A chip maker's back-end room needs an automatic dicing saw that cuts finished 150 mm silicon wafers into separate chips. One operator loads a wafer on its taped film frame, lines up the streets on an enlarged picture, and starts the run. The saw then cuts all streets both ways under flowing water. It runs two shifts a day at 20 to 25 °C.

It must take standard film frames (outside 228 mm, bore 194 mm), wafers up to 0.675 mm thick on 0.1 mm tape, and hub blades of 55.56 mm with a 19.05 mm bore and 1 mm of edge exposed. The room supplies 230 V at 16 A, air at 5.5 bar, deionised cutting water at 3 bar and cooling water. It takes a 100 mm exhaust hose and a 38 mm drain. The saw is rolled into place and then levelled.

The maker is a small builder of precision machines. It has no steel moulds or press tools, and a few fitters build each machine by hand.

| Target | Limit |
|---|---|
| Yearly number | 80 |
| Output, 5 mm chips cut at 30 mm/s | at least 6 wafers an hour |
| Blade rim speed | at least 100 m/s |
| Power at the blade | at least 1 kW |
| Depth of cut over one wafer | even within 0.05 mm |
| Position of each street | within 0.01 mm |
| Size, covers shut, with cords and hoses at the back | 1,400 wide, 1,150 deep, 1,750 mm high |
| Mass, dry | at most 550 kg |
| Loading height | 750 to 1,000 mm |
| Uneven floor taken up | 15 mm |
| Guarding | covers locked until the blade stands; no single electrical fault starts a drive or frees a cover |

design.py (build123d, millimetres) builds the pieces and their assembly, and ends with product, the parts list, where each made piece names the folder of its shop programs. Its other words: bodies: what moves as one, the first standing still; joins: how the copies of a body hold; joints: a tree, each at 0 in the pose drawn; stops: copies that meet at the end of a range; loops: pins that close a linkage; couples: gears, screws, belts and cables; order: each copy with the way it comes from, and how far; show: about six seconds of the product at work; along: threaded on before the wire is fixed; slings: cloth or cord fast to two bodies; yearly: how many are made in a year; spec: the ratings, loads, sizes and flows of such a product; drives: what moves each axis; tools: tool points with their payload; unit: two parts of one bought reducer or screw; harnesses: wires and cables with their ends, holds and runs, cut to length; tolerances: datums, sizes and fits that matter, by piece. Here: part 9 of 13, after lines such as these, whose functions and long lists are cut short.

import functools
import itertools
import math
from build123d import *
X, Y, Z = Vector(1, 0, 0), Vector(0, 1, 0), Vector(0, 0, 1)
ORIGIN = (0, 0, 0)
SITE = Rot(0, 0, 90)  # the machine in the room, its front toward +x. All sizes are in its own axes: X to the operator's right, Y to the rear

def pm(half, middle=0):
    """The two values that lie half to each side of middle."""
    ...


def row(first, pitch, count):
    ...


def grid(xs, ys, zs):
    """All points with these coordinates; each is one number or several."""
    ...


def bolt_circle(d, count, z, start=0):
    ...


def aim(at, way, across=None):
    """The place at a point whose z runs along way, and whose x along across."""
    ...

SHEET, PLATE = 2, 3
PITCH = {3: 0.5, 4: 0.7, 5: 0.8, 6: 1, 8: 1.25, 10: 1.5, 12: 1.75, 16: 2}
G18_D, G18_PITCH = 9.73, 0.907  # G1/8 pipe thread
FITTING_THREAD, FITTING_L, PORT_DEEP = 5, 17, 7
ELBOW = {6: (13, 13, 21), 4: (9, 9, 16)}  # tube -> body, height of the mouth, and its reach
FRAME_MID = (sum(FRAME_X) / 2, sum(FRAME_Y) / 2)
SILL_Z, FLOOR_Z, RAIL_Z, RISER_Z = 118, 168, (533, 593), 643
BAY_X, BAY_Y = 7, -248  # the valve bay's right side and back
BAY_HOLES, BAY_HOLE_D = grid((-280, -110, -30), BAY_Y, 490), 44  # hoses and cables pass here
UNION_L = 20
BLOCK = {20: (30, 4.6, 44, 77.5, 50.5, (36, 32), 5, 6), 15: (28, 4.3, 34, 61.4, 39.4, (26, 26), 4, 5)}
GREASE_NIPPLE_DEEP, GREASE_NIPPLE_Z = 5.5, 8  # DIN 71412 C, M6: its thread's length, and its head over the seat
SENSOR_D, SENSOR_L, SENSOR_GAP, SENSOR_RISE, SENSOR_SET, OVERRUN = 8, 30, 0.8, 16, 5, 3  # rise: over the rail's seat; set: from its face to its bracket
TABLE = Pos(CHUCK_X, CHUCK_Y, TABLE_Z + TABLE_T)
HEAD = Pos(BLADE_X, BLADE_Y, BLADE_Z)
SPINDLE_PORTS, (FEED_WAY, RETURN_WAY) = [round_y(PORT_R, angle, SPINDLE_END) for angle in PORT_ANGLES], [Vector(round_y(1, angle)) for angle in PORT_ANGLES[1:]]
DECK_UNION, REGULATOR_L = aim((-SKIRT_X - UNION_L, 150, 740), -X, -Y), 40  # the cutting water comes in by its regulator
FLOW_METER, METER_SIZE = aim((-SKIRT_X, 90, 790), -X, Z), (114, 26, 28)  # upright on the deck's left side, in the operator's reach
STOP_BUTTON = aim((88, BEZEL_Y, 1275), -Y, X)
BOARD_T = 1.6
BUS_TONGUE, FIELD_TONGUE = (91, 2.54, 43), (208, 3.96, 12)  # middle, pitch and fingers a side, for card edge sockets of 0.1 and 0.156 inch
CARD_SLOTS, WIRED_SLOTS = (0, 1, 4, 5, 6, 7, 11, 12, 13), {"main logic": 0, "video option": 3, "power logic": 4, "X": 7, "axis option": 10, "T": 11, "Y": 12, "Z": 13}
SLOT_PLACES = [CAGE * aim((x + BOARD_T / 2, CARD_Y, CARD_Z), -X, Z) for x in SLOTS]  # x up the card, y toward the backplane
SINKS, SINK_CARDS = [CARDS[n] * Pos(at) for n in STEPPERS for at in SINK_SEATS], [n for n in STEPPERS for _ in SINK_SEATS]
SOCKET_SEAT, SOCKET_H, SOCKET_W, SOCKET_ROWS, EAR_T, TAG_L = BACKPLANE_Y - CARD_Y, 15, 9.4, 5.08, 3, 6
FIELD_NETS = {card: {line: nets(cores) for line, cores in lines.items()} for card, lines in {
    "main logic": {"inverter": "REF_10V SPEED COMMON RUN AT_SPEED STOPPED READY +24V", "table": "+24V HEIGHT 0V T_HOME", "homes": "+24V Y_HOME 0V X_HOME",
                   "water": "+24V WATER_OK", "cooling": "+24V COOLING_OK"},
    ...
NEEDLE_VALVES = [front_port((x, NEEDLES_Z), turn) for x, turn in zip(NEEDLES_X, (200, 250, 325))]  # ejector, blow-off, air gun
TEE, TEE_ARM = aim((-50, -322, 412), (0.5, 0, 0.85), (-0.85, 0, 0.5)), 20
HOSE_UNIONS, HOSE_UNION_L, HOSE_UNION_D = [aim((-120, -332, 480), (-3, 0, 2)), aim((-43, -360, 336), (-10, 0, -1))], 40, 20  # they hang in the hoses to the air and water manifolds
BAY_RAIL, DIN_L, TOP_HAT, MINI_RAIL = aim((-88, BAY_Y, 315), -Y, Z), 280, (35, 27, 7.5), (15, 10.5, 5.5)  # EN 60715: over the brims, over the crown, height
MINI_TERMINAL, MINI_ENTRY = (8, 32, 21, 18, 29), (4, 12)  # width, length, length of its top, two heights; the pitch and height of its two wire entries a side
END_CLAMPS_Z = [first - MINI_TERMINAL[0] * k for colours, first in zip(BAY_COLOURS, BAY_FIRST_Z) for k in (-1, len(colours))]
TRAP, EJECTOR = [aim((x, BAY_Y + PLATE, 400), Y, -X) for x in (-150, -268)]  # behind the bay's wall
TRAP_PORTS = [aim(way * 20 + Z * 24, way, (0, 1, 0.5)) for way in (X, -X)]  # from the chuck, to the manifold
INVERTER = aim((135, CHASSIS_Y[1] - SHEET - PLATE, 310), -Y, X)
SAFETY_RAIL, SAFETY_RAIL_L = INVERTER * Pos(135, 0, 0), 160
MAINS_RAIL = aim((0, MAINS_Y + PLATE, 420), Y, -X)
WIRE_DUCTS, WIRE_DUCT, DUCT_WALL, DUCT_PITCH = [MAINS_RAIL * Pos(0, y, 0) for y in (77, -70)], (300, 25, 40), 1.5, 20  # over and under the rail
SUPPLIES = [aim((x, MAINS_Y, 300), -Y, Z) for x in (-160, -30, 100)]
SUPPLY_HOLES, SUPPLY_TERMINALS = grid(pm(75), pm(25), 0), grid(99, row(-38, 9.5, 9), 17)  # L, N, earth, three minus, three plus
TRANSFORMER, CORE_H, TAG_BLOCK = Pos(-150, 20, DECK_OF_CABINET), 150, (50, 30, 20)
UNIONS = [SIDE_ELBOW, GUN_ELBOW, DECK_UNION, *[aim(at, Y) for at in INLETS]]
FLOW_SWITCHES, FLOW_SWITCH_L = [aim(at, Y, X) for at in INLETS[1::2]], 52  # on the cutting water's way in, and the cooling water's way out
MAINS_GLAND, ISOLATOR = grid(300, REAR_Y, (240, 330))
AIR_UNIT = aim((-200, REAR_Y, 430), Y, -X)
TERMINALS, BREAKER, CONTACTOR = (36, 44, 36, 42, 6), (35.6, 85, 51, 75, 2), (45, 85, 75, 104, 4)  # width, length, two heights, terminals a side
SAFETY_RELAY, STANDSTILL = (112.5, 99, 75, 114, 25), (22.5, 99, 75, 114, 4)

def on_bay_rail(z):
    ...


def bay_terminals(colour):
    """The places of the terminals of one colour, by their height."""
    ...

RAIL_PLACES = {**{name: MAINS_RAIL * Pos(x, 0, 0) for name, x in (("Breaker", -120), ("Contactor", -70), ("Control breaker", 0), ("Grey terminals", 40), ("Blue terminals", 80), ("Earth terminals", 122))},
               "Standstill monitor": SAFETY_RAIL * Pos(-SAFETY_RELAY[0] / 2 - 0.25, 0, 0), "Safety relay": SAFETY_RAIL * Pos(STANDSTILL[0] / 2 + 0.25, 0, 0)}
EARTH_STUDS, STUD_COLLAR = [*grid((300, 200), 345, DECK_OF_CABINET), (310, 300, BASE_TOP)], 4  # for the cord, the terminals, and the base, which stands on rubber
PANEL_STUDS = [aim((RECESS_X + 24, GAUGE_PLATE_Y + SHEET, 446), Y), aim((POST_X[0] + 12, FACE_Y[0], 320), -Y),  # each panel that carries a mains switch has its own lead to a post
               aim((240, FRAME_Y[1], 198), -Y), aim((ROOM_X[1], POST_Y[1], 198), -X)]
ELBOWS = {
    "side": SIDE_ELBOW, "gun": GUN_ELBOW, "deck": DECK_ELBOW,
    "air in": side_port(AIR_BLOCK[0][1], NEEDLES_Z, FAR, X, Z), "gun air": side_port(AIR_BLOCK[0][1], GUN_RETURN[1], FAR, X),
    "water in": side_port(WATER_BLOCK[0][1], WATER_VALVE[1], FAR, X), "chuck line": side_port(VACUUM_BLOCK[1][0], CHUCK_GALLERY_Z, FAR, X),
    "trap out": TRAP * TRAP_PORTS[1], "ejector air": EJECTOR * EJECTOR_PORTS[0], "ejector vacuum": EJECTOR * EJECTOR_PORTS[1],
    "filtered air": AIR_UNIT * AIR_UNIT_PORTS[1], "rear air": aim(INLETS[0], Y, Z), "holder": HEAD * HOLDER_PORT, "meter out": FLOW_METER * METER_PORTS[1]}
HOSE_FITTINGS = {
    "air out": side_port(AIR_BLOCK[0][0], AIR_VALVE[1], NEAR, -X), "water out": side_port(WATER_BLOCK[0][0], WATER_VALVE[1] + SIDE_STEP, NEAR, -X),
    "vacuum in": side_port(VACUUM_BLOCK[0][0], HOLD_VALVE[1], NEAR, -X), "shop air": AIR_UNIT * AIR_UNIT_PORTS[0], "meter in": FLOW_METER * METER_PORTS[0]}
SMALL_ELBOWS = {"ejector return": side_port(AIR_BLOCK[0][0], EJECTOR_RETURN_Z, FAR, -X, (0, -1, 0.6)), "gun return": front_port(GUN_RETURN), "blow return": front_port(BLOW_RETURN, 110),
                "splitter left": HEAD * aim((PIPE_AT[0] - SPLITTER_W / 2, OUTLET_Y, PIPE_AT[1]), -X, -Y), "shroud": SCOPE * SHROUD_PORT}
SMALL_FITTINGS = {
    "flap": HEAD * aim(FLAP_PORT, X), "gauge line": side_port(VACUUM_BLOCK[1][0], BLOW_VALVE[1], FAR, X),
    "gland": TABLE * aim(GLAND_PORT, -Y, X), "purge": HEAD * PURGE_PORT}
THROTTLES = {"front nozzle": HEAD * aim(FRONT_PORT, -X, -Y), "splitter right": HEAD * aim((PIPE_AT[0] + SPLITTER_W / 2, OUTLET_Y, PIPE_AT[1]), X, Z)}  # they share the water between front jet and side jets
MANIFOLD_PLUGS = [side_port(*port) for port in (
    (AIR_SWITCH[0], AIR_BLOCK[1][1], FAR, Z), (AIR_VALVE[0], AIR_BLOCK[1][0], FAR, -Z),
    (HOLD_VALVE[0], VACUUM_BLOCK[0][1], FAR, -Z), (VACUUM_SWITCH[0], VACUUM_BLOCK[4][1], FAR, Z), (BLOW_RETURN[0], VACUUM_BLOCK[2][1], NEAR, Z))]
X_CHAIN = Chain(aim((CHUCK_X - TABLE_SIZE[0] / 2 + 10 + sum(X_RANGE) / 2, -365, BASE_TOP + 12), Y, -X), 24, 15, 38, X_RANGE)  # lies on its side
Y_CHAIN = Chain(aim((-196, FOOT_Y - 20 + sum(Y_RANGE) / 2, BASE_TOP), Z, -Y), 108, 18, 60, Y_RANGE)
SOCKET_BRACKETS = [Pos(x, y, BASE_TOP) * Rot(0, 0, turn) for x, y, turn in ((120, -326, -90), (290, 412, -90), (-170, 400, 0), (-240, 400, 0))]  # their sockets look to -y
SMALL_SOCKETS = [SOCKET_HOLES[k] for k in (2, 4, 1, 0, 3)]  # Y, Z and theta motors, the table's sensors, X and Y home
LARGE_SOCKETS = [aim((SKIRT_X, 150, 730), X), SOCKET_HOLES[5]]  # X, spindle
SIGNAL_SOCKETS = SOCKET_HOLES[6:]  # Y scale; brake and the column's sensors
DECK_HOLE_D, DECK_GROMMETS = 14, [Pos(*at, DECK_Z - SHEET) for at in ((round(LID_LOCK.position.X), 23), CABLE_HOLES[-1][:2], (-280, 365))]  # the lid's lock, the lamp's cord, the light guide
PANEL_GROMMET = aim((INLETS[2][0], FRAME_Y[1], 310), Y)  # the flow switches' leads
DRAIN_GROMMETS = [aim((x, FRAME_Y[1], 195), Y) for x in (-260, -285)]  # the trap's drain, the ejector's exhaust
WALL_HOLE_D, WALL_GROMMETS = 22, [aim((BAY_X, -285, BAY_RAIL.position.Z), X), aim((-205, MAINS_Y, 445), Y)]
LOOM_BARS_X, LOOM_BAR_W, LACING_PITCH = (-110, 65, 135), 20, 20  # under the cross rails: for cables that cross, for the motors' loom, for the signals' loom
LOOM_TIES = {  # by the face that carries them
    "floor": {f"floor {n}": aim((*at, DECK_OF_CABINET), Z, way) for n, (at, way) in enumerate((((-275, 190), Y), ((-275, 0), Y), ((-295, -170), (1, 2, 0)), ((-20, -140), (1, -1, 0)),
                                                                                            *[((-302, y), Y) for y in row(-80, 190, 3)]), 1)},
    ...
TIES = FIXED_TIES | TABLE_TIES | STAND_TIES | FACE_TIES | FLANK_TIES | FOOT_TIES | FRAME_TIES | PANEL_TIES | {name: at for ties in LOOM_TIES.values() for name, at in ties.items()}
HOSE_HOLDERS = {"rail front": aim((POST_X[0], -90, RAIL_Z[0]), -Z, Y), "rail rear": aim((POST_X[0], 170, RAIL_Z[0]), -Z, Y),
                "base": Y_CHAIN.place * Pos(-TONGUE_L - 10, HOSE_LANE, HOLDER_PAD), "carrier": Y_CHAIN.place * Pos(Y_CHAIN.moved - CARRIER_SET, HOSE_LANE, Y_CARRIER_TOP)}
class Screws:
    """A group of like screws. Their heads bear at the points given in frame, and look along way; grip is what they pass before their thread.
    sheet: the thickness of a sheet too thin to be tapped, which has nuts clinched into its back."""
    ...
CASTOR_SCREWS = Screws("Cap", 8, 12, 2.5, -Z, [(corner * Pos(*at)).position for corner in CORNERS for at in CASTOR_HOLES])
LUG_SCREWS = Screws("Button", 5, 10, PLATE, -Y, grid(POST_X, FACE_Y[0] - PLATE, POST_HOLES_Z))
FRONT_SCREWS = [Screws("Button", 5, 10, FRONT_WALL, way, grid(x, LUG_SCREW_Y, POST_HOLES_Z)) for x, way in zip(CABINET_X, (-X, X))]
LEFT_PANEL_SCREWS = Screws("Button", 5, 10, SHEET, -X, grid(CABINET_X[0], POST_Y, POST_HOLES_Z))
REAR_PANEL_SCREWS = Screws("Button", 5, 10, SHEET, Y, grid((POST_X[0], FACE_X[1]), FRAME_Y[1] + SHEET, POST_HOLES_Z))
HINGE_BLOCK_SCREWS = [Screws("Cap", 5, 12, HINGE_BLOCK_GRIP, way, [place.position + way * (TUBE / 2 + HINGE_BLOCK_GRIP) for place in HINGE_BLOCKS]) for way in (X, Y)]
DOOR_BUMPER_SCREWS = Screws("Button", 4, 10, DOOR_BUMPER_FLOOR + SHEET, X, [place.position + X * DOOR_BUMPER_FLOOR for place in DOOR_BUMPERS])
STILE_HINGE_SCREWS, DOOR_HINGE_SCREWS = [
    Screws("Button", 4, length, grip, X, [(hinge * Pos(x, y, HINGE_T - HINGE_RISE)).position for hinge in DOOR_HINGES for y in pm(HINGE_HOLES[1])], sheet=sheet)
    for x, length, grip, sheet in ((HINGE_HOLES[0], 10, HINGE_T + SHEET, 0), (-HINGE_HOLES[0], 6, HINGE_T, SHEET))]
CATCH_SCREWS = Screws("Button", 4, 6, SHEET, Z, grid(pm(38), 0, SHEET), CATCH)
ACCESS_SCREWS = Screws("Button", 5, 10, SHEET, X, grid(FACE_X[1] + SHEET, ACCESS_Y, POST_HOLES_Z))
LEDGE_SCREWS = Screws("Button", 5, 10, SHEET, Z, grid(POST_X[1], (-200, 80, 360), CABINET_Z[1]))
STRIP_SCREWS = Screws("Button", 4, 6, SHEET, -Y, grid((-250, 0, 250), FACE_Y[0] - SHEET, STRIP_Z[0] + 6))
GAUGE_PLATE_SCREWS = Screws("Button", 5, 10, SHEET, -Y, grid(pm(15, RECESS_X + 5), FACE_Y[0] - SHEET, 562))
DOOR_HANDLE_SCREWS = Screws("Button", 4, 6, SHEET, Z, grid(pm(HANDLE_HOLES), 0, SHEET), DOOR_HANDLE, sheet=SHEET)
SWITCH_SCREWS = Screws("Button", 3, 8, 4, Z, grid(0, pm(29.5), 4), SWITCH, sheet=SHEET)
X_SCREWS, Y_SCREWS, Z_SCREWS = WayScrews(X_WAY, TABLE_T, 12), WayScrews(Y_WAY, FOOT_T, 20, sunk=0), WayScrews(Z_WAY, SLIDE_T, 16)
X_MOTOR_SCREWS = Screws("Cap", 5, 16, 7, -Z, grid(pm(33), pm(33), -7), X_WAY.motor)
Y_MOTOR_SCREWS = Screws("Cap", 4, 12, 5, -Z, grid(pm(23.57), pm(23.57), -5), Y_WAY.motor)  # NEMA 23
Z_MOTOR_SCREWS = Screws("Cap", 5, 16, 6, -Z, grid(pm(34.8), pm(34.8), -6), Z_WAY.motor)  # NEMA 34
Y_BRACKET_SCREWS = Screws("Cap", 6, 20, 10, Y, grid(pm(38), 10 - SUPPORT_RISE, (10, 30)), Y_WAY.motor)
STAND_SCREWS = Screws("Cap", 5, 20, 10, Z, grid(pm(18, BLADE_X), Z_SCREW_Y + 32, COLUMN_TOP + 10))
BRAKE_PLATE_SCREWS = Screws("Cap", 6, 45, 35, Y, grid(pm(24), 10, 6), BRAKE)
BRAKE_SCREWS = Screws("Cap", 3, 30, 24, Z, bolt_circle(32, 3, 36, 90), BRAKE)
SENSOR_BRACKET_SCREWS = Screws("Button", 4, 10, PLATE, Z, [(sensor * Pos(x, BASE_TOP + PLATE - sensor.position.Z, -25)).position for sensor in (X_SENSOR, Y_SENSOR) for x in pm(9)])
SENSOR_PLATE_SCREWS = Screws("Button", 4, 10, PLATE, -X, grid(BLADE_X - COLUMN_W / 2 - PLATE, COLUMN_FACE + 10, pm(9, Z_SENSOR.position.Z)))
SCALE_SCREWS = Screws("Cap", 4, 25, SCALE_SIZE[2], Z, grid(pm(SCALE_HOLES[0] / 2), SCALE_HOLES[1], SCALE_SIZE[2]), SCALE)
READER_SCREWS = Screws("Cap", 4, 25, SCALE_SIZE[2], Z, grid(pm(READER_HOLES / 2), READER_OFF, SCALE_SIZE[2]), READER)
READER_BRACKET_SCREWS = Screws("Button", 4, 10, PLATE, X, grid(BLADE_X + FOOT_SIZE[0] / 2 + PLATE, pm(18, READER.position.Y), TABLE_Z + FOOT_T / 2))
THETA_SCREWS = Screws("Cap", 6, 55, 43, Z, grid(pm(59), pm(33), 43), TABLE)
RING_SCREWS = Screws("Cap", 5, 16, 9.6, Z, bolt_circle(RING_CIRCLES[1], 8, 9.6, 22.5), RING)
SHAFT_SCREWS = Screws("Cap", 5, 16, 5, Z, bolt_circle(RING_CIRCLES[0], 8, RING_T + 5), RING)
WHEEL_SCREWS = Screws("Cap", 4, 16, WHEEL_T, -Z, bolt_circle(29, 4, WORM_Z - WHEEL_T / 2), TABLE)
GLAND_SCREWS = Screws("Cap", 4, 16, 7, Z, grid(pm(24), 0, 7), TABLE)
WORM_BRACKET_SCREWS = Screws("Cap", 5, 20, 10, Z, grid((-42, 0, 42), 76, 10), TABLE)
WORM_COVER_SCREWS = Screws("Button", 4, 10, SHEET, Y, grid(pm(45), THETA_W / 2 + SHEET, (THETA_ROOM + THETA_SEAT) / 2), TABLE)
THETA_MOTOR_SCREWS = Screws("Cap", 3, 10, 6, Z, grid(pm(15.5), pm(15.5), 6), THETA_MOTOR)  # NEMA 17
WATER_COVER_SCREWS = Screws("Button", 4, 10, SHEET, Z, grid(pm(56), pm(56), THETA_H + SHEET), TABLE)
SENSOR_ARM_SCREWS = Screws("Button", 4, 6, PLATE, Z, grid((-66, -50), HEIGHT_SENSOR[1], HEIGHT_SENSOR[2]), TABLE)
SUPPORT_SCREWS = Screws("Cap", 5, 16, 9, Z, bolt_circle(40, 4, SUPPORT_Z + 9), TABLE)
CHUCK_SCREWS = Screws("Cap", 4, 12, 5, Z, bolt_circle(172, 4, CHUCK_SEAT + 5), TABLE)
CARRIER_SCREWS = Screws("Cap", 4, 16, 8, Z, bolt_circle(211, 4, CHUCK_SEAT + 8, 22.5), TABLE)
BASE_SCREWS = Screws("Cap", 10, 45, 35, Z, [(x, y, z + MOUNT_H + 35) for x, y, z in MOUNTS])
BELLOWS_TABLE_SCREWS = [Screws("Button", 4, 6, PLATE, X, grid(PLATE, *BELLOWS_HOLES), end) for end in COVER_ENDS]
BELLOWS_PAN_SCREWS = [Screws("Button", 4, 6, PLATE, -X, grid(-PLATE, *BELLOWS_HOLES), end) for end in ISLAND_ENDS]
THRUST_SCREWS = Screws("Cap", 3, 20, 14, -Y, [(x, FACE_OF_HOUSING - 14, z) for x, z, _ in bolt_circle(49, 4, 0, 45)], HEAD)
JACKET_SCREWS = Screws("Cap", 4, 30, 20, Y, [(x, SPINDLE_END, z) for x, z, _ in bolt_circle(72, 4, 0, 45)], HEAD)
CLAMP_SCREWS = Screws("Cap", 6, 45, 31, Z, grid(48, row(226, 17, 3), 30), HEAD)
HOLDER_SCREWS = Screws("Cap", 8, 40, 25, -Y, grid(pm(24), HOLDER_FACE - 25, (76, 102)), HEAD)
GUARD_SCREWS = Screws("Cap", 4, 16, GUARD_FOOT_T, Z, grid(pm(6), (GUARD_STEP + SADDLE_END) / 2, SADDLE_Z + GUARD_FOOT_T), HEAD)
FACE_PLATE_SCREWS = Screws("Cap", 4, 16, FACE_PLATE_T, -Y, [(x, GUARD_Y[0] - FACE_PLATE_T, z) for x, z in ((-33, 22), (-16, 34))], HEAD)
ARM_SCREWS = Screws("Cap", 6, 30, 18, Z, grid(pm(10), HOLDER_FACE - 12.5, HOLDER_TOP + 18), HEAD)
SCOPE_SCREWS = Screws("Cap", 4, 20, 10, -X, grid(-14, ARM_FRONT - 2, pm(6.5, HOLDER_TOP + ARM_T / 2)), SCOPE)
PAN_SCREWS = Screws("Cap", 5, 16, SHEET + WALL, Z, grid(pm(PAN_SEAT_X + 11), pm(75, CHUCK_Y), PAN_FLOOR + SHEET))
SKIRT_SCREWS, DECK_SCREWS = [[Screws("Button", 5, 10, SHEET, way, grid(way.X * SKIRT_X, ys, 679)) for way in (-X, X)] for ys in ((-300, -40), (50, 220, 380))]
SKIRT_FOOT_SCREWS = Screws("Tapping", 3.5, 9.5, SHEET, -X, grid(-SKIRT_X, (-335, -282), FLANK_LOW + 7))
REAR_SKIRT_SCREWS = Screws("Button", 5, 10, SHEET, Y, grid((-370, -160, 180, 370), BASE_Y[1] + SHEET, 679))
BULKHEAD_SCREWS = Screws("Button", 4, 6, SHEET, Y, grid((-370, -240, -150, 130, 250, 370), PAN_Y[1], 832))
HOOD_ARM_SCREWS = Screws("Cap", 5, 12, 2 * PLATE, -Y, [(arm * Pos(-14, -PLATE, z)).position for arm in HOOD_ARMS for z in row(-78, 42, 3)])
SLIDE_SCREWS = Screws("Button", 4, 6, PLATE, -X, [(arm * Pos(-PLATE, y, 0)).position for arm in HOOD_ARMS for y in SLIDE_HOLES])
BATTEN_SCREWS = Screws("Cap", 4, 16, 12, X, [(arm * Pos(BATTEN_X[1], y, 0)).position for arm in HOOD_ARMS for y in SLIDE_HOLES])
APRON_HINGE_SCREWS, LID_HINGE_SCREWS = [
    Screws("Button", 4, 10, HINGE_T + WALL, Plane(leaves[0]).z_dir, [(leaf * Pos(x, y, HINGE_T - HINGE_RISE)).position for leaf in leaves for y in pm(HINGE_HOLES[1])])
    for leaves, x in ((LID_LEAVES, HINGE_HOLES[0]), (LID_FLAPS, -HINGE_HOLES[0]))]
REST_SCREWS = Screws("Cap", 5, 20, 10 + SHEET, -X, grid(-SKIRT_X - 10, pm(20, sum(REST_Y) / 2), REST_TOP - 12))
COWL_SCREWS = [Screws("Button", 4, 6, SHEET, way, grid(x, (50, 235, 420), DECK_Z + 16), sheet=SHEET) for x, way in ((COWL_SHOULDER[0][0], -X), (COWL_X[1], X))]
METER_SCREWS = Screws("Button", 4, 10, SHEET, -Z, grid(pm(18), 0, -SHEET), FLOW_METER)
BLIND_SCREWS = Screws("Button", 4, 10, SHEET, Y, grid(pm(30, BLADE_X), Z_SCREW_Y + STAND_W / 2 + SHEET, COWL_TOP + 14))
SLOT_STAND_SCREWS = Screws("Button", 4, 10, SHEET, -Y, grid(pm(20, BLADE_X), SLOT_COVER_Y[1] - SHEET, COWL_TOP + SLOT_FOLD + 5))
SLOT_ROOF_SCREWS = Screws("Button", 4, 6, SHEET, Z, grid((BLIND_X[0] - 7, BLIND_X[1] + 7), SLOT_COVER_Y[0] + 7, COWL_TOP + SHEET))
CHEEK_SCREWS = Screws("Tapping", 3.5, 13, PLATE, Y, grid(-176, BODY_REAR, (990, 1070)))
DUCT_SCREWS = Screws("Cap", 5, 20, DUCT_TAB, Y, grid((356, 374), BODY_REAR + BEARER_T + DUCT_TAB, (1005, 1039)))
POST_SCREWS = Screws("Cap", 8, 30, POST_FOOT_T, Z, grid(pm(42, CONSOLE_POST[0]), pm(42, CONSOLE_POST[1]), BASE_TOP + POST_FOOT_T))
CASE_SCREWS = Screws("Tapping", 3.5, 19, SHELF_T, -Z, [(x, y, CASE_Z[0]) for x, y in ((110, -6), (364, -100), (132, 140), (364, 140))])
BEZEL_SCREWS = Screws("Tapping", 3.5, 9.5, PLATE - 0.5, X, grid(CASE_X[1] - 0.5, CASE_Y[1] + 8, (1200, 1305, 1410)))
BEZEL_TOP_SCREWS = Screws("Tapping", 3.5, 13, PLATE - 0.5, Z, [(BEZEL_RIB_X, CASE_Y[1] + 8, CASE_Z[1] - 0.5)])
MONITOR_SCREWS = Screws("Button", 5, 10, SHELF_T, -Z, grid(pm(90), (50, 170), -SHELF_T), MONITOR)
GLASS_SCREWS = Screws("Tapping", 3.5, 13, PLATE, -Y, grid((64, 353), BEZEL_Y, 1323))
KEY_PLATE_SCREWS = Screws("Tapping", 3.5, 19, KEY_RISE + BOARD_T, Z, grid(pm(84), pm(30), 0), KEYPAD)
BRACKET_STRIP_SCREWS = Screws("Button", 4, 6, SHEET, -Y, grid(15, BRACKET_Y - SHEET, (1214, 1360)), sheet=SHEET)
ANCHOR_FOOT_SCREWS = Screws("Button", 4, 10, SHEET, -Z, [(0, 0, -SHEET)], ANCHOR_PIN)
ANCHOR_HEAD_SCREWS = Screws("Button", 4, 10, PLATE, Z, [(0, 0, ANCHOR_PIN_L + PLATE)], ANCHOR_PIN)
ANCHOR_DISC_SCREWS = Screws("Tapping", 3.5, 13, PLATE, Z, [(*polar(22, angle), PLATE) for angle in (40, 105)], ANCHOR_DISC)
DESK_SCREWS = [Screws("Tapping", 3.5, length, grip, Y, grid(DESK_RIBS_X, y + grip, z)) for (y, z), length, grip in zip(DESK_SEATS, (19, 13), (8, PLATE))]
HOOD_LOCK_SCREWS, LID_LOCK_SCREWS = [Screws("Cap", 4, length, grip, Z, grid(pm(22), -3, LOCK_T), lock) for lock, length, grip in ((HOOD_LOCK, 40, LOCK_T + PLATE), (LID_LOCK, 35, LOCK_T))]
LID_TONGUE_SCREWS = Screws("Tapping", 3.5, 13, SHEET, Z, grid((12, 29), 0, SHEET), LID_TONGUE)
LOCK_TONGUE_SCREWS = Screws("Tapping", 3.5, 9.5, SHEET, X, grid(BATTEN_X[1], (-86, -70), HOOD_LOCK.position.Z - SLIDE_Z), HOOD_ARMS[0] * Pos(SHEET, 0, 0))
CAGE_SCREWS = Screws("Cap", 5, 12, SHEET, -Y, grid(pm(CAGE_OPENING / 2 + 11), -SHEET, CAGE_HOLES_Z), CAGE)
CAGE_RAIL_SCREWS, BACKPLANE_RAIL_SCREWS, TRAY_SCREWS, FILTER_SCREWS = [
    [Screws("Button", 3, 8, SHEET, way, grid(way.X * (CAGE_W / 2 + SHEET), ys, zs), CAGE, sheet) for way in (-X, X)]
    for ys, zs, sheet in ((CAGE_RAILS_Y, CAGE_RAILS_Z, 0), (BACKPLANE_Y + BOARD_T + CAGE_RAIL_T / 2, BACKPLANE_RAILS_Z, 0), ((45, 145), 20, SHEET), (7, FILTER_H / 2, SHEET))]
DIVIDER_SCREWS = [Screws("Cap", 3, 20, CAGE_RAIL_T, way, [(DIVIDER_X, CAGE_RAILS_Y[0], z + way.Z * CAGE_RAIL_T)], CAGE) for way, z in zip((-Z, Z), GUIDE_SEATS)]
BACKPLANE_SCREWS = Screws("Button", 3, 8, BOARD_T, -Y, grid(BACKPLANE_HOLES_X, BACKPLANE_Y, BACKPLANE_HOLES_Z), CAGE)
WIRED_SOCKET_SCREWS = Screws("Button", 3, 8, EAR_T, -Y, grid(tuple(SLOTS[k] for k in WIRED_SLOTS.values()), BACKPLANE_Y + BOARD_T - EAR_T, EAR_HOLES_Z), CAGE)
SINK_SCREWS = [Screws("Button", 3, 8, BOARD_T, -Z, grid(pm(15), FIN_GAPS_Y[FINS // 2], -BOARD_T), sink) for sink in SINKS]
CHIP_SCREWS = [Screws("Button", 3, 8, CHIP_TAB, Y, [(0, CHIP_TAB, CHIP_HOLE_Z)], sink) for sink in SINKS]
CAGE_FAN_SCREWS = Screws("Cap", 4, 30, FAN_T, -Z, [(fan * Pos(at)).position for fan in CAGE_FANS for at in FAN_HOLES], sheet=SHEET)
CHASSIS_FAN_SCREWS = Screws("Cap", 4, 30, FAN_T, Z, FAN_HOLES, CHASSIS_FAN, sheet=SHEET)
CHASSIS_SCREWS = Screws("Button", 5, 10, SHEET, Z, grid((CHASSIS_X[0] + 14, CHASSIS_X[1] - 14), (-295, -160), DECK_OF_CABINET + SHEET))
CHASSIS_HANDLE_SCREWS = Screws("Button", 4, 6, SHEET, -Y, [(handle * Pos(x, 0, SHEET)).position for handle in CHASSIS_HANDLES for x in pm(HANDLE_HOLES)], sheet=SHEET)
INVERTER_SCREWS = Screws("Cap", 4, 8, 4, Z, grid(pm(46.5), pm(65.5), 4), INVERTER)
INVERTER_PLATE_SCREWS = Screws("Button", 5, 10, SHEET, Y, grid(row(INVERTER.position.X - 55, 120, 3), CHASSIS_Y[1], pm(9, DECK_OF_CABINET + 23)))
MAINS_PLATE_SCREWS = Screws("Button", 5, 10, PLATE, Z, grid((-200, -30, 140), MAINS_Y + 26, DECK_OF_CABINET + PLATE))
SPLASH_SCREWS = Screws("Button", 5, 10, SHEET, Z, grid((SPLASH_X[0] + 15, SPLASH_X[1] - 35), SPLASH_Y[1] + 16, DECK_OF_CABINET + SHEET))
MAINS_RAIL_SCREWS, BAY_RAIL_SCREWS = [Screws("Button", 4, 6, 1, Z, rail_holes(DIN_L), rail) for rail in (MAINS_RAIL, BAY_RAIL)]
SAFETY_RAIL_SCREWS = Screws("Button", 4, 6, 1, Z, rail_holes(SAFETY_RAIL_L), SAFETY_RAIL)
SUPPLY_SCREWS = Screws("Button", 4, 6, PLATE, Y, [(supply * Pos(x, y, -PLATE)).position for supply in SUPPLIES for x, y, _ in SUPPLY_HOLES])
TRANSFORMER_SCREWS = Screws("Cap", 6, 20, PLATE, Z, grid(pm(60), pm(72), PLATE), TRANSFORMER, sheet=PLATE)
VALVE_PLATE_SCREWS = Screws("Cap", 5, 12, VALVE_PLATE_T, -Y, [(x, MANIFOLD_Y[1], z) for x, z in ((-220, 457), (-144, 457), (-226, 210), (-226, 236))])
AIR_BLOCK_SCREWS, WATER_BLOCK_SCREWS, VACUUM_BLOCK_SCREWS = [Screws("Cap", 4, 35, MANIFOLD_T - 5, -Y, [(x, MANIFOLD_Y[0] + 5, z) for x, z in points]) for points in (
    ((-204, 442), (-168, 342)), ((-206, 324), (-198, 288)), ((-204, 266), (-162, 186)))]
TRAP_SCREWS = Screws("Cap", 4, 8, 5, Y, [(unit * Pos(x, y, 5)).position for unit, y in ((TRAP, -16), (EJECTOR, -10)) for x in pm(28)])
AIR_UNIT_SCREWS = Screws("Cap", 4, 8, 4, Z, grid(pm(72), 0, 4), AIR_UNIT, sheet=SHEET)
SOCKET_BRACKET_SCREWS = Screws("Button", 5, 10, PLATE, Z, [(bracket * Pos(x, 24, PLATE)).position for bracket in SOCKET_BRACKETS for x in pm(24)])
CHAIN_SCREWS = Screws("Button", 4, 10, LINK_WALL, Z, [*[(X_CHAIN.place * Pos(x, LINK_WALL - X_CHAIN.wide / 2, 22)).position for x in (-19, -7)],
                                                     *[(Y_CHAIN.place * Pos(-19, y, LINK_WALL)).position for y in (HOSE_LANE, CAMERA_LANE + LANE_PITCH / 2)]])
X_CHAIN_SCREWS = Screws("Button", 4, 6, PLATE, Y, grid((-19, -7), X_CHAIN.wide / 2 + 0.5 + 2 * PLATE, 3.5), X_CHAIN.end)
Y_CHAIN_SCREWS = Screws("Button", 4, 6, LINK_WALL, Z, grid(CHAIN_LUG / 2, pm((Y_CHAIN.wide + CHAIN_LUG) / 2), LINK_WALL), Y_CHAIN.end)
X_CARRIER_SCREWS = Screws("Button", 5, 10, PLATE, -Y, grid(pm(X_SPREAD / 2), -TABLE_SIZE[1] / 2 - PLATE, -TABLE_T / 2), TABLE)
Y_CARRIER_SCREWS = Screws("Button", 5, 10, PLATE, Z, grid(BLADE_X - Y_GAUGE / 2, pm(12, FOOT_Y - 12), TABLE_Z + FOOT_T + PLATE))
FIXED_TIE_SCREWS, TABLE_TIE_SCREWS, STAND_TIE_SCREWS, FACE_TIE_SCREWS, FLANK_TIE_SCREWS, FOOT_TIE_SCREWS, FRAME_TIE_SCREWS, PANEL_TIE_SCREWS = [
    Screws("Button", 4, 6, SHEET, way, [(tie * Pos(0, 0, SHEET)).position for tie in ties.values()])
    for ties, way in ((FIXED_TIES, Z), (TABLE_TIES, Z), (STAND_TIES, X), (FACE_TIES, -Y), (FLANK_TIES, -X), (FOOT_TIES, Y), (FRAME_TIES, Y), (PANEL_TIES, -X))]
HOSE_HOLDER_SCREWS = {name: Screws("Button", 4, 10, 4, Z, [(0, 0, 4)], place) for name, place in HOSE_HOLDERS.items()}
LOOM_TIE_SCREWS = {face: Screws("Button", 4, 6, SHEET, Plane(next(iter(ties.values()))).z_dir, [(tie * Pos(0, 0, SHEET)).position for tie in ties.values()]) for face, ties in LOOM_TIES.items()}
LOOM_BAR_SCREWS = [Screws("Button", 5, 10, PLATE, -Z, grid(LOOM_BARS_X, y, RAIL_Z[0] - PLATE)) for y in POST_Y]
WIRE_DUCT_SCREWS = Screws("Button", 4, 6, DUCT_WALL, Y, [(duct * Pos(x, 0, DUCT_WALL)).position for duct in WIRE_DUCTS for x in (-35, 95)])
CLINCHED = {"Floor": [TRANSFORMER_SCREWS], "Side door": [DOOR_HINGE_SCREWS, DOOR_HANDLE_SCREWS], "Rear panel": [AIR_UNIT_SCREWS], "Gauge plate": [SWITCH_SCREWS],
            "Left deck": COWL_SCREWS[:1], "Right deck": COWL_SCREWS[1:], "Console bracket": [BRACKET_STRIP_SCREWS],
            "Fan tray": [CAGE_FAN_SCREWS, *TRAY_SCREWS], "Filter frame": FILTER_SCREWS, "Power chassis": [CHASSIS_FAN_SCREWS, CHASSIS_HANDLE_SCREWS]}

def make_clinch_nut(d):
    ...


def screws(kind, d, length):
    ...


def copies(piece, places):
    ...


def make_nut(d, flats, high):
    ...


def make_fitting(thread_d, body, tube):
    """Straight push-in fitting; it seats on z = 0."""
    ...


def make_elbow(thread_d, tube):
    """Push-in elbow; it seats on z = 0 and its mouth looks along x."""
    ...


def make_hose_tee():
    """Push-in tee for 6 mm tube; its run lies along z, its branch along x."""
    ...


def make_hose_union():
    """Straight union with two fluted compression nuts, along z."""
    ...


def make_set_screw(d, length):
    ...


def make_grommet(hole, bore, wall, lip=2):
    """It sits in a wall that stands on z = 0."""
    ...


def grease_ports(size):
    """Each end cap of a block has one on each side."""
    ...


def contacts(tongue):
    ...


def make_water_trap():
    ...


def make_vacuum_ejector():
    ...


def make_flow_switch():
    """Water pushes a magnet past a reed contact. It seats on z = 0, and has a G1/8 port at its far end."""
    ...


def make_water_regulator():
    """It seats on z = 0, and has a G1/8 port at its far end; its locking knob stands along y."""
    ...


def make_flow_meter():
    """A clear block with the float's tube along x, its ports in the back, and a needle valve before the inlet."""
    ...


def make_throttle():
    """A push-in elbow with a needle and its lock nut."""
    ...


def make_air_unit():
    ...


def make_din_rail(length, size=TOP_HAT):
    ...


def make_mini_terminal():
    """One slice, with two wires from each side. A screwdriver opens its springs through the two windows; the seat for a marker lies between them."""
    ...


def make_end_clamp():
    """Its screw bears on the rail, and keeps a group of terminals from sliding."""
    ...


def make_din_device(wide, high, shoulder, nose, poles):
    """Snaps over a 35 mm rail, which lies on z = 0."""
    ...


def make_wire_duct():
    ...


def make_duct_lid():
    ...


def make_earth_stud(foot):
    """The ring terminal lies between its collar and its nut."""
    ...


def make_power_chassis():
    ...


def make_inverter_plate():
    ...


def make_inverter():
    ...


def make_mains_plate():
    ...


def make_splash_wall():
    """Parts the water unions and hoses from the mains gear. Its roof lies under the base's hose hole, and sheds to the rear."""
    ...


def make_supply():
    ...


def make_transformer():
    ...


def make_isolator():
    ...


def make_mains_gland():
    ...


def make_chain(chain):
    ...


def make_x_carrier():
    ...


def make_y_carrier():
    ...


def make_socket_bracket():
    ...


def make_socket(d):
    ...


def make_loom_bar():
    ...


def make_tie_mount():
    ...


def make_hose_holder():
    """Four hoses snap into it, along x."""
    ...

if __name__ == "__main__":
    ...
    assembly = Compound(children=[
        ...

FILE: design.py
        *copies(make_elbow(G18_D, 6), ELBOWS.values()),  # Elbow
        *copies(make_elbow(5, 4), SMALL_ELBOWS.values()),  # Small elbow
        SITE * TRAP * TRAP_PORTS[0] * make_elbow(G18_D, 4),  # Trap elbow-1
        *copies(make_fitting(G18_D, 13, 6), HOSE_FITTINGS.values()),  # Hose fitting
        *copies(make_set_screw(5, 5), MANIFOLD_PLUGS),  # Manifold plug
        SITE * TEE * make_hose_tee(),  # Hose tee-1
        *copies(make_hose_union(), HOSE_UNIONS),  # Hose union
        *copies(make_grommet(BAY_HOLE_D, BAY_HOLE_D - 4, PLATE), [aim(at, Y) for at in BAY_HOLES]),  # Bay grommet
        *copies(make_hose_holder(), HOSE_HOLDERS.values()),  # Hose holder
        SITE * TRAP * make_water_trap(),  # Water trap-1
        SITE * EJECTOR * make_vacuum_ejector(),  # Vacuum ejector-1
        SITE * AIR_UNIT * make_air_unit(),  # Air unit-1
        *copies(make_flow_switch(), FLOW_SWITCHES),  # Flow switch
        SITE * DECK_UNION * make_water_regulator(),  # Water regulator-1
        SITE * FLOW_METER * make_flow_meter(),  # Flow meter-1
        *copies(make_throttle(), THROTTLES.values()),  # Throttle

        SITE * BAY_RAIL * make_din_rail(DIN_L, MINI_RAIL),  # Mini rail-1
        *copies(make_mini_terminal(), bay_terminals("blue").values()),  # Blue mini terminal
        *copies(make_mini_terminal(), bay_terminals("grey").values()),  # Grey mini terminal
        *copies(make_mini_terminal(), bay_terminals("orange").values()),  # Orange mini terminal
        *copies(make_end_clamp(), map(on_bay_rail, END_CLAMPS_Z)),  # End clamp
        SITE * MAINS_RAIL * make_din_rail(DIN_L),  # DIN rail-1
        SITE * RAIL_PLACES["Blue terminals"] * make_din_device(*TERMINALS),  # Blue terminals-1
        SITE * RAIL_PLACES["Grey terminals"] * make_din_device(*TERMINALS),  # Grey terminals-1
        SITE * RAIL_PLACES["Earth terminals"] * make_din_device(*TERMINALS),  # Earth terminals-1
        SITE * RAIL_PLACES["Breaker"] * make_din_device(*BREAKER),  # Breaker-1
        SITE * RAIL_PLACES["Control breaker"] * make_din_device(*BREAKER),  # Control breaker-1
        SITE * RAIL_PLACES["Contactor"] * make_din_device(*CONTACTOR),  # Contactor-1
        *copies(make_wire_duct(), WIRE_DUCTS),  # Wire duct
        *copies(make_duct_lid(), WIRE_DUCTS),  # Duct lid
        *copies(make_earth_stud(6), EARTH_STUDS),  # Earth stud
        *copies(make_earth_stud(0), PANEL_STUDS),  # Panel stud
        SITE * make_power_chassis(),  # Power chassis-1
        SITE * make_inverter_plate(),  # Inverter plate-1
        SITE * INVERTER * make_inverter(),  # Inverter-1
        SITE * SAFETY_RAIL * make_din_rail(SAFETY_RAIL_L),  # Short DIN rail-1
        SITE * RAIL_PLACES["Safety relay"] * make_din_device(*SAFETY_RELAY),  # Safety relay-1
        SITE * RAIL_PLACES["Standstill monitor"] * make_din_device(*STANDSTILL),  # Standstill monitor-1
        SITE * make_mains_plate(),  # Mains plate-1
        SITE * make_splash_wall(),  # Splash wall-1
        SITE * SUPPLIES[0] * make_supply(),  # Logic supply-1
        SITE * SUPPLIES[1] * make_supply(),  # Valve supply-1
        SITE * SUPPLIES[2] * make_supply(),  # Motor supply-1
        SITE * TRANSFORMER * make_transformer(),  # Transformer-1
        SITE * aim(ISOLATOR, Y) * make_isolator(),  # Isolator-1
        *copies(make_nut(22, 27, 6), [aim(ISOLATOR, Y) * Pos(0, 0, -SHEET - 6), STOP_BUTTON * Pos(0, 0, -12)]),  # Panel nut
        SITE * aim(MAINS_GLAND, Y) * make_mains_gland(),  # Mains gland-1
        *copies(make_nut(20, 26, 5), [place * Pos(0, 0, -wall - 5) for place, wall in zip((aim(MAINS_GLAND, Y), *LARGE_SOCKETS, *SMALL_SOCKETS, *SIGNAL_SOCKETS), 2 * [SHEET] + 8 * [PLATE])]),  # Gland nut

        SITE * X_CHAIN.place * make_chain(X_CHAIN),  # X chain-1
        SITE * Y_CHAIN.place * make_chain(Y_CHAIN),  # Y chain-1
        SITE * TABLE * make_x_carrier(),  # X carrier-1
        SITE * make_y_carrier(),  # Y carrier-1
        *copies(make_socket_bracket(), SOCKET_BRACKETS),  # Socket bracket
        *copies(make_socket(12), SMALL_SOCKETS),  # Small socket
        *copies(make_socket(23), LARGE_SOCKETS),  # Large socket
        *copies(make_socket(12), SIGNAL_SOCKETS),  # Signal socket
        *copies(make_tie_mount(), TIES.values()),  # Tie mount
        *copies(make_loom_bar(), grid(LOOM_BARS_X, FRAME_MID[1], RAIL_Z[0])),  # Loom bar
        *copies(make_grommet(DECK_HOLE_D, DECK_HOLE_D - 4, SHEET, lip=1.5), [*DECK_GROMMETS, PANEL_GROMMET, *DRAIN_GROMMETS]),  # Deck grommet
        *copies(make_grommet(WALL_HOLE_D, WALL_HOLE_D - 6, PLATE, lip=1), WALL_GROMMETS),  # Wall grommet

        *screws("Button", 3, 8),  # Button screw 3x8
        *screws("Button", 4, 6),  # Button screw 4x6
        *screws("Button", 4, 10),  # Button screw 4x10
        *screws("Button", 5, 10),  # Button screw 5x10
        *screws("Cap", 3, 10),  # Cap screw 3x10
        *screws("Cap", 3, 20),  # Cap screw 3x20
        *screws("Cap", 3, 30),  # Cap screw 3x30
        *screws("Cap", 4, 8),  # Cap screw 4x8
        *screws("Cap", 4, 12),  # Cap screw 4x12
        *screws("Cap", 4, 16),  # Cap screw 4x16
        *screws("Cap", 4, 20),  # Cap screw 4x20
        *screws("Cap", 4, 25),  # Cap screw 4x25
        *screws("Cap", 4, 30),  # Cap screw 4x30
        *screws("Cap", 4, 35),  # Cap screw 4x35
        *screws("Cap", 4, 40),  # Cap screw 4x40
        *screws("Cap", 5, 12),  # Cap screw 5x12
        *screws("Cap", 5, 16),  # Cap screw 5x16
        *screws("Cap", 5, 20),  # Cap screw 5x20
        *screws("Cap", 6, 20),  # Cap screw 6x20
        *screws("Cap", 6, 30),  # Cap screw 6x30
        *screws("Cap", 6, 45),  # Cap screw 6x45
        *screws("Cap", 6, 55),  # Cap screw 6x55
        *screws("Cap", 8, 12),  # Cap screw 8x12
        *screws("Cap", 8, 30),  # Cap screw 8x30
        *screws("Cap", 8, 40),  # Cap screw 8x40
        *screws("Cap", 10, 45),  # Cap screw 10x45
        *screws("Tapping", 3.5, 9.5),  # Tapping screw 3.5x9.5
        *screws("Tapping", 3.5, 13),  # Tapping screw 3.5x13
        *screws("Tapping", 3.5, 19),  # Tapping screw 3.5x19

        *copies(make_clinch_nut(3), Screws.nut_stock[3]),  # Clinch nut M3
        *copies(make_clinch_nut(4), Screws.nut_stock[4]),  # Clinch nut M4
        *copies(make_clinch_nut(6), Screws.nut_stock[6]),  # Clinch nut M6
    ])


# ======== The product
STEEL, PANEL, GALVANISED, STAINLESS = "mild steel S235", "steel DC01", "galvanised steel DX51D", "stainless steel 304"
COVER = "cast polyurethane"
ALUMINIUM, ALUMINIUM_SHEET = "aluminium 6061-T6", "aluminium 5052-H32"
BEIGE, RASPBERRY, BLACK = "#d2cbc1 paint", "#b8456a paint", "#161618 paint"
X_GUIDE = "profile rail 20, 540 long, with two carriages, 17.8 kN"
Y_GUIDE = "profile rail 20, 400 long, with two carriages, 17.8 kN"
Z_GUIDE = "profile rail 15, 240 long, with two carriages, 11.4 kN"
X_BALL_SCREW = "ball screw and nut 16 x 10, thread 600 long, 10.8 kN"
Y_BALL_SCREW = "ball screw and nut 16 x 5, ground, thread 260 long, 13.5 kN"
Z_BALL_SCREW = "ball screw and nut 16 x 4, ground, thread 250 long, 9.5 kN"
FIXED_SUPPORT = "fixed screw support BK12, block 60 x 43, axis 25 high"
FREE_SUPPORT = "free screw support BF12, block 60 x 43, axis 25 high"
X_MOTOR = "DC servo motor 48 V 200 W, 0.6 N m, 3000 rpm, with encoder and plug"
Y_MOTOR = "NEMA stepper motor 23, 56 long, shaft 10, 1.2 N m, 36 V 2.8 A"
Z_MOTOR = "NEMA stepper motor 34, round, 58 long, double shaft 10, 1.8 N m, 36 V 3 A"
THETA_STEPPER = "NEMA stepper motor 17, 42 x 48, shaft 5, 0.55 N m, 36 V 1.7 A"
Z_BRAKE = "spring-applied brake 0.5 N m, 24 V 6 W, bore 10, clamp hub"
THETA_BEARING = "bolted crossed roller bearing 55 x 120 x 15, static 29.5 kN"
BUTT_HINGE = "butt hinge 50 x 48 x 2, stainless"
HOOD_SLIDE = "partial-extension ball slide 35 x 400, opens 300, 20 kg, stainless, hold-in detent"
CAMERA = "CCD camera 44 x 29 x 71, C-mount, 12 V 1.6 W, with its plugs"
LAMP_BOX = "cold light source 230 V 150 W"
BEAM_SPLITTER = "plate beam splitter 50:50 in a plug-in mount 15 with a flat"
MAINS_SWITCH = "no-volt mains switch 230 V 16 A, green and red buttons, holding coil on a fifth tab"
PUSH_BUTTON = "lit push button 18 x 24, 16 mm, 24 V"
CARD_BUTTON = "right-angle push button for a circuit board, 1 A"
SERIAL_SOCKET = "right-angle D-sub 25 socket for a circuit board"
EMERGENCY_STOP = "mushroom stop switch M22, head 42, round contact block, 2 NC"
EXHAUST_HOSE = "wire-wound exhaust hose 100 with worm-drive clip"
SOLENOID_VALVE = "cartridge solenoid valve M14 x 1, 24 V 10 W"
LINEAR_SCALE = "linear scale slim, measures 220, 0.1 micron, absolute"
CORE_COLOURS = "brown white blue black grey pink green yellow red violet orange grey-pink red-blue white-green brown-green white-yellow".split()
MAINS_COLOURS = ("brown", "blue", "green-yellow")


def thread(d, start, way, length, pitch=None, male=False):
    return {"male": male, "d": d, "pitch": pitch or PITCH[d], "from": Vector(start), "to": Vector(start) + way * length}


def threads_for(group, datum):
    """The tapped holes of a bought unit that a group of screws goes into."""
    return [thread(group.d, (place * Pos(0, 0, -group.grip)).position, -Plane(place).z_dir, group.length - group.grip + 1) for place in group.seen_from(datum)]


def block_threads(size):
    high, *_, (along, across), d, deep = BLOCK[size]
    return [*[thread(d, at, -Z, deep) for at in grid(pm(along / 2), pm(across / 2), high)], *[thread(6, at, way, GREASE_NIPPLE_DEEP + 0.5) for at, way in grease_ports(size)]]


def port_threads(places):
    return [thread(G18_D, place.position, -Plane(place).z_dir, PORT_DEEP, G18_PITCH) for place in places]


def made(material, finish, *threads):
    return {"material": material, "finish": finish, **({"threads": threads} if threads else {})}


def bought(name, material, finish, grams, *threads, **more):
    return {"bought": name, "grams": grams, **made(material, finish, *threads), **more}


def one(*pieces):
    return [f"{piece}-1" for piece in pieces]


def each(piece, last, first=1):
    return [f"{piece}-{k}" for k in range(first, last + 1)]


def picked(piece, places, *keys):
    """The copies that stand at these of a piece's named places."""
    return [f"{piece}-{list(places).index(key) + 1}" for key in keys]


def tie_mounts(ties):
    return picked("Tie mount", TIES, *ties)


def named(*groups):
    return [name for group in groups for name in group.names]


def joined(how, firsts, seconds):
    """Each of firsts to its match in seconds, or to the one copy there."""
    return [[a, b, how] for a, b in zip(firsts, itertools.cycle(seconds))]


def put(names, way=Z, travel=60):
    return {"put": [names if names[0] == "@" or names[-1].isdigit() else f"{names}-1"] if isinstance(names, str) else names, "from": way, "travel": travel}


def screwed(*groups, clear=1):
    return [put(group.names, group.way, group.length + clear) for group in groups]


def nuts_in(sheet):
    return [name for group in CLINCHED[sheet] for name in group.nuts]


def clinched(sheet):
    return [put(group.nuts, -group.way, 4) for group in CLINCHED[sheet]]


def aside(name, *steps):
    return {"group": name, "steps": [{"put": steps[0]["put"]}, *steps[1:]]}


def joint(name, kind, on, moves, at, axis, travel=None, **more):
    return {"name": name, "type": kind, "on": on, "moves": moves, "at": at, "axis": axis, **({"range": travel} if travel else {}), **more}


def screw_body(axis, n):
    return [*one(f"{axis} screw", f"{axis} motor shaft"), f"Fixed bearing-{n}", f"Free bearing-{n}", f"Coupling-{n}"]


def slide_parts(axis, n, fixings):
    return [*each(f"{axis} block", 4), f"{axis} nut-1", f"Nut bracket-{n}", *each("Grease nipple", 5 * n, 5 * n - 4), *named(fixings.blocks, fixings.nut, fixings.bracket)]


def way_steps(axis, n, way, fixings, *on_tail):
    """Rails, stops and the ball screw with its supports go onto their seats."""
    up, ahead, along = Plane(way.slide).z_dir, Plane(way.slide).x_dir, Plane(way.screw).z_dir
    nipples = [put(name, Plane(place).z_dir, 8) for name, place in zip(each("Grease nipple", 5 * n, 5 * n - 4), way.nipples)]
    return [put(each(f"{axis} rail", 2), up), *screwed(fixings.rails, clear=10), *[put(each(f"{axis} block", k + 1, k), ahead, run) for k, run in zip((1, 3), way.run_on)],
            *nipples[:4], put(each("End stop", 2 * n, 2 * n - 1), up), *screwed(fixings.stops), put(each("Stop buffer", 2 * n, 2 * n - 1), up),
            aside(f"{axis} drive", put(one(f"{axis} screw", f"{axis} nut")), put(f"Nut bracket-{n}", along, way.thread_l), *screwed(fixings.nut), nipples[4],
                  put([f"Fixed support-{n}", f"Fixed bearing-{n}"], -along), put([f"Free support-{n}", f"Free bearing-{n}"], along, 80), put(f"Coupling-{n}", -along), *on_tail),
            put(f"@{axis} drive", up, 120), *screwed(fixings.fixed, fixings.free)]


def card_steps(n):
    """A card gets its large parts and its ejectors, and slides into the cage."""
    bridges = [step for k, card in enumerate(SINK_CARDS) if card == n for step in (put(f"@bridge {k + 1}", -Y), *screwed(SINK_SCREWS[k]))]
    return [aside(f"card {n + 1}", put(CARD_NAMES[n]), *[put(names, -Y) for card, *names in CARD_PARTS if card == n], *bridges,
                  put(each("Card ejector", 2 * n + 2, 2 * n + 1), X), put(each("Ejector pin", 2 * n + 2, 2 * n + 1), Y)),
            put(f"@card {n + 1}", X, 220)]


def outlet_steps(n, *between):
    out = Plane(UNIONS[n - 1]).z_dir
    return [put(f"Bulkhead union-{n}", out), put(f"Union nut-{n}", -out), *[put(name, out) for name in (*between, f"Elbow-{n}")]]


FITTINGS = {"Elbow": (ELBOWS, ELBOW[6]), "Small elbow": (SMALL_ELBOWS, ELBOW[4]), "Trap elbow": ({"trap in": TRAP * TRAP_PORTS[0]}, ELBOW[4]),
            "Hose fitting": (HOSE_FITTINGS, None), "Small fitting": (SMALL_FITTINGS, None), "Throttle": (THROTTLES, ELBOW[4]),
            "Spindle fitting": ({line: HEAD * aim(at, Y) for line, at in zip(("spindle air", "cooling in", "cooling out"), SPINDLE_PORTS)}, None),
            "Needle valve": (dict(zip(("ejector needle", "blow needle", "gun needle"), NEEDLE_VALVES)), (15, 11, 22))}
LINES = {line: (f"{piece}-{n}", place, elbow) for piece, (places, elbow) in FITTINGS.items() for n, (line, place) in enumerate(places.items(), 1)}


def fittings(*lines):
    return [LINES[line][0] for line in lines]


def fitted(*lines):
    """The steps that screw in the fittings of these lines."""
    return [put(name, Plane(place).z_dir, 8) for name, place, _ in map(LINES.get, lines)]


def tie_steps(*faces):
    return [step for face in faces for step in (put(tie_mounts(LOOM_TIES[face]), LOOM_TIE_SCREWS[face].way, 20), *screwed(LOOM_TIE_SCREWS[face], clear=8))]


def sensor_steps(n, place):
    back = -Plane(place).z_dir
    return [put(f"Home sensor-{n}", back, SENSOR_L), put(f"Sensor nut-{n}", back, SENSOR_L)]


def end(on, by, place, length, **more):
    """A harness ends this far along the z of a place."""
    return {"on": on, "by": by, "at": (place * Pos(0, 0, length)).position, "out": Plane(place).z_dir, **more}


def mouth(line):
    name, place, elbow = LINES[line]
    return end(name, "fitting", place * aim((0, 0, elbow[1]), X), elbow[2]) if elbow else end(name, "fitting", place, FITTING_L)


def union_end(n):
    return end(f"Bulkhead union-{n}", "fitting", UNIONS[n - 1] * aim(ORIGIN, -Z), UNION_L + 12)


def tee_end(way):
    return end("Hose tee-1", "fitting", TEE * aim(ORIGIN, way), TEE_ARM)


def joint_end(n, way):
    return end(f"Hose union-{n}", "fitting", HOSE_UNIONS[n - 1] * aim(ORIGIN, way), HOSE_UNION_L / 2)


def sensor_end(n, place):
    return end(f"Home sensor-{n}", "lead", place * aim(ORIGIN, -Z), SENSOR_L + 3)


def terminals(on, by, out, spots, used=None, **more):
    """Wires end singly at these spots, which count from 1; used picks some of them."""
    pins = {str(n): Vector(at) for n, at in enumerate(spots, 1) if not used or n in used}
    return {"on": on, "by": by, "at": sum(pins.values(), Vector()) / len(pins), "out": out, "pins": pins, **more}


def terminal_row(on, by, place, pitch, count, used=None):
    """Terminals side by side along the x of a place; their wires leave along its z."""
    return terminals(on, by, Plane(place).z_dir, [(place * Pos(x, 0, 0)).position for x in row(pitch * (1 - count) / 2, pitch, count)], used)


def rail_end(name, side, *used):
    """One side of a device on a 35 mm rail: 1 is up."""
    piece = name.split("-")[0]
    wide, high, shoulder, _, poles = TERMINALS if "terminals" in piece else {"Contactor": CONTACTOR, "Safety relay": SAFETY_RELAY, "Standstill monitor": STANDSTILL}.get(piece, BREAKER)
    return terminal_row(name, "ferrule", RAIL_PLACES[piece] * aim((0, side * high / 2, shoulder / 3), side * Y, X), wide / poles, poles, used)


def bay_end(line, side, *used):
    """One side of a terminal in the valve bay: 1 is left, toward the valves."""
    z, (pitch, level) = BAY_LINES[line], MINI_ENTRY
    return terminal_row(BAY_TERMINALS[z], "spring", on_bay_rail(z) * aim((0, side * MINI_TERMINAL[1] / 2, level), side * Y, X), pitch, 2, used or (1,))


def bay_runs(first, side, *points, **lengths):
    """From a breakout along the wall, beside the rail, to the terminals of these lines."""
    x, y = BAY_RAIL.position.X - side * BAY_LANE, BAY_Y - 6
    return [dressed(first, length, *points, (x, y, BAY_LINES[line]), line) for line, length in lengths.items()]

def bay_link(n, length):
    """Carries the 24 V on to the next orange terminal."""
    first, last = bay_end(f"plus_{n}", -1, 1), bay_end(f"plus_{n + 1}", -1, 2)
    return {"name": f"Bay link {n // 2 + 1}", "after": "End clamp-1", "ends": {"a": first, "b": last}, "wires": wires("0.5 mm2", 1.3, "+24V a.1 b.2 orange"),
            "runs": [dressed("a", length, first["at"] + X * 11, last["at"] + X * 11, "b")]}


def supply_end(name, *used):
    place = SUPPLIES[("Logic", "Valve", "Motor").index(name)]
    return terminals(f"{name} supply-1", "fork", Z, [(place * Pos(at)).position for at in SUPPLY_TERMINALS], used, row=-Y)


def transformer_end(side):
    return terminal_row("Transformer-1", "ferrule", TRANSFORMER * aim((0, side * TAG_BLOCK[1] / 2, CORE_H + TAG_BLOCK[2] / 2), side * Y, X), 12, 3)


def inverter_end(x, side, pitch, count):
    return terminal_row("Inverter-1", "ferrule", INVERTER * aim((x, side * 58, 130), side * Y, X), pitch, count)


def earth_lead(name, first, outs, *run, **more):
    """From one panel stud to the next."""
    ends = {side: {"on": f"Panel stud-{n}", "by": "ring M5", "at": (PANEL_STUDS[n - 1] * Pos(0, 0, STUD_COLLAR)).position, "out": out, "row": Plane(PANEL_STUDS[n - 1]).z_dir}
            for n, (side, out) in enumerate(zip("ab", outs), first)}
    return {"name": name, "ends": ends, "runs": [dressed("a", *run, "b")], "wires": wires("2.5 mm2", 0, "PE a.1 b.1 green-yellow"), **more}


def stud_end(n, out):
    return {"on": f"Earth stud-{n}", "by": "ring M5", "at": Z * STUD_COLLAR + EARTH_STUDS[n - 1], "out": out, "row": Z}


def socket_back(name, place, count):
    return terminals(name, "solder", -Plane(place).z_dir, [(place * Pos(at)).position for at in bolt_circle(8, count, -10)])


def tags(card, line):
    """The numbers of the tags that one cable takes on a card's wired socket."""
    lines = FIELD_NETS[card]
    first = 1 + sum(len(lines[before]) for before in list(lines)[:list(lines).index(line)])
    return range(first, first + len(lines[line]))


def tag_end(slot, card, *lines):
    spots = [(SLOT_PLACES[WIRED_SLOTS[slot]] * Pos(at)).position for at in grid(contacts(FIELD_TONGUE), SOCKET_SEAT + BOARD_T + TAG_L, pm(-SOCKET_ROWS / 2, BOARD_T / 2))]
    return terminals(picked("Wired socket", WIRED_SLOTS, slot)[0], "solder", -X, spots, [n for line in lines or FIELD_NETS[card] for n in tags(card, line)])


def header(board, n, **more):
    return {"board": f"{board}-1", "ref": f"J{n}", **more}
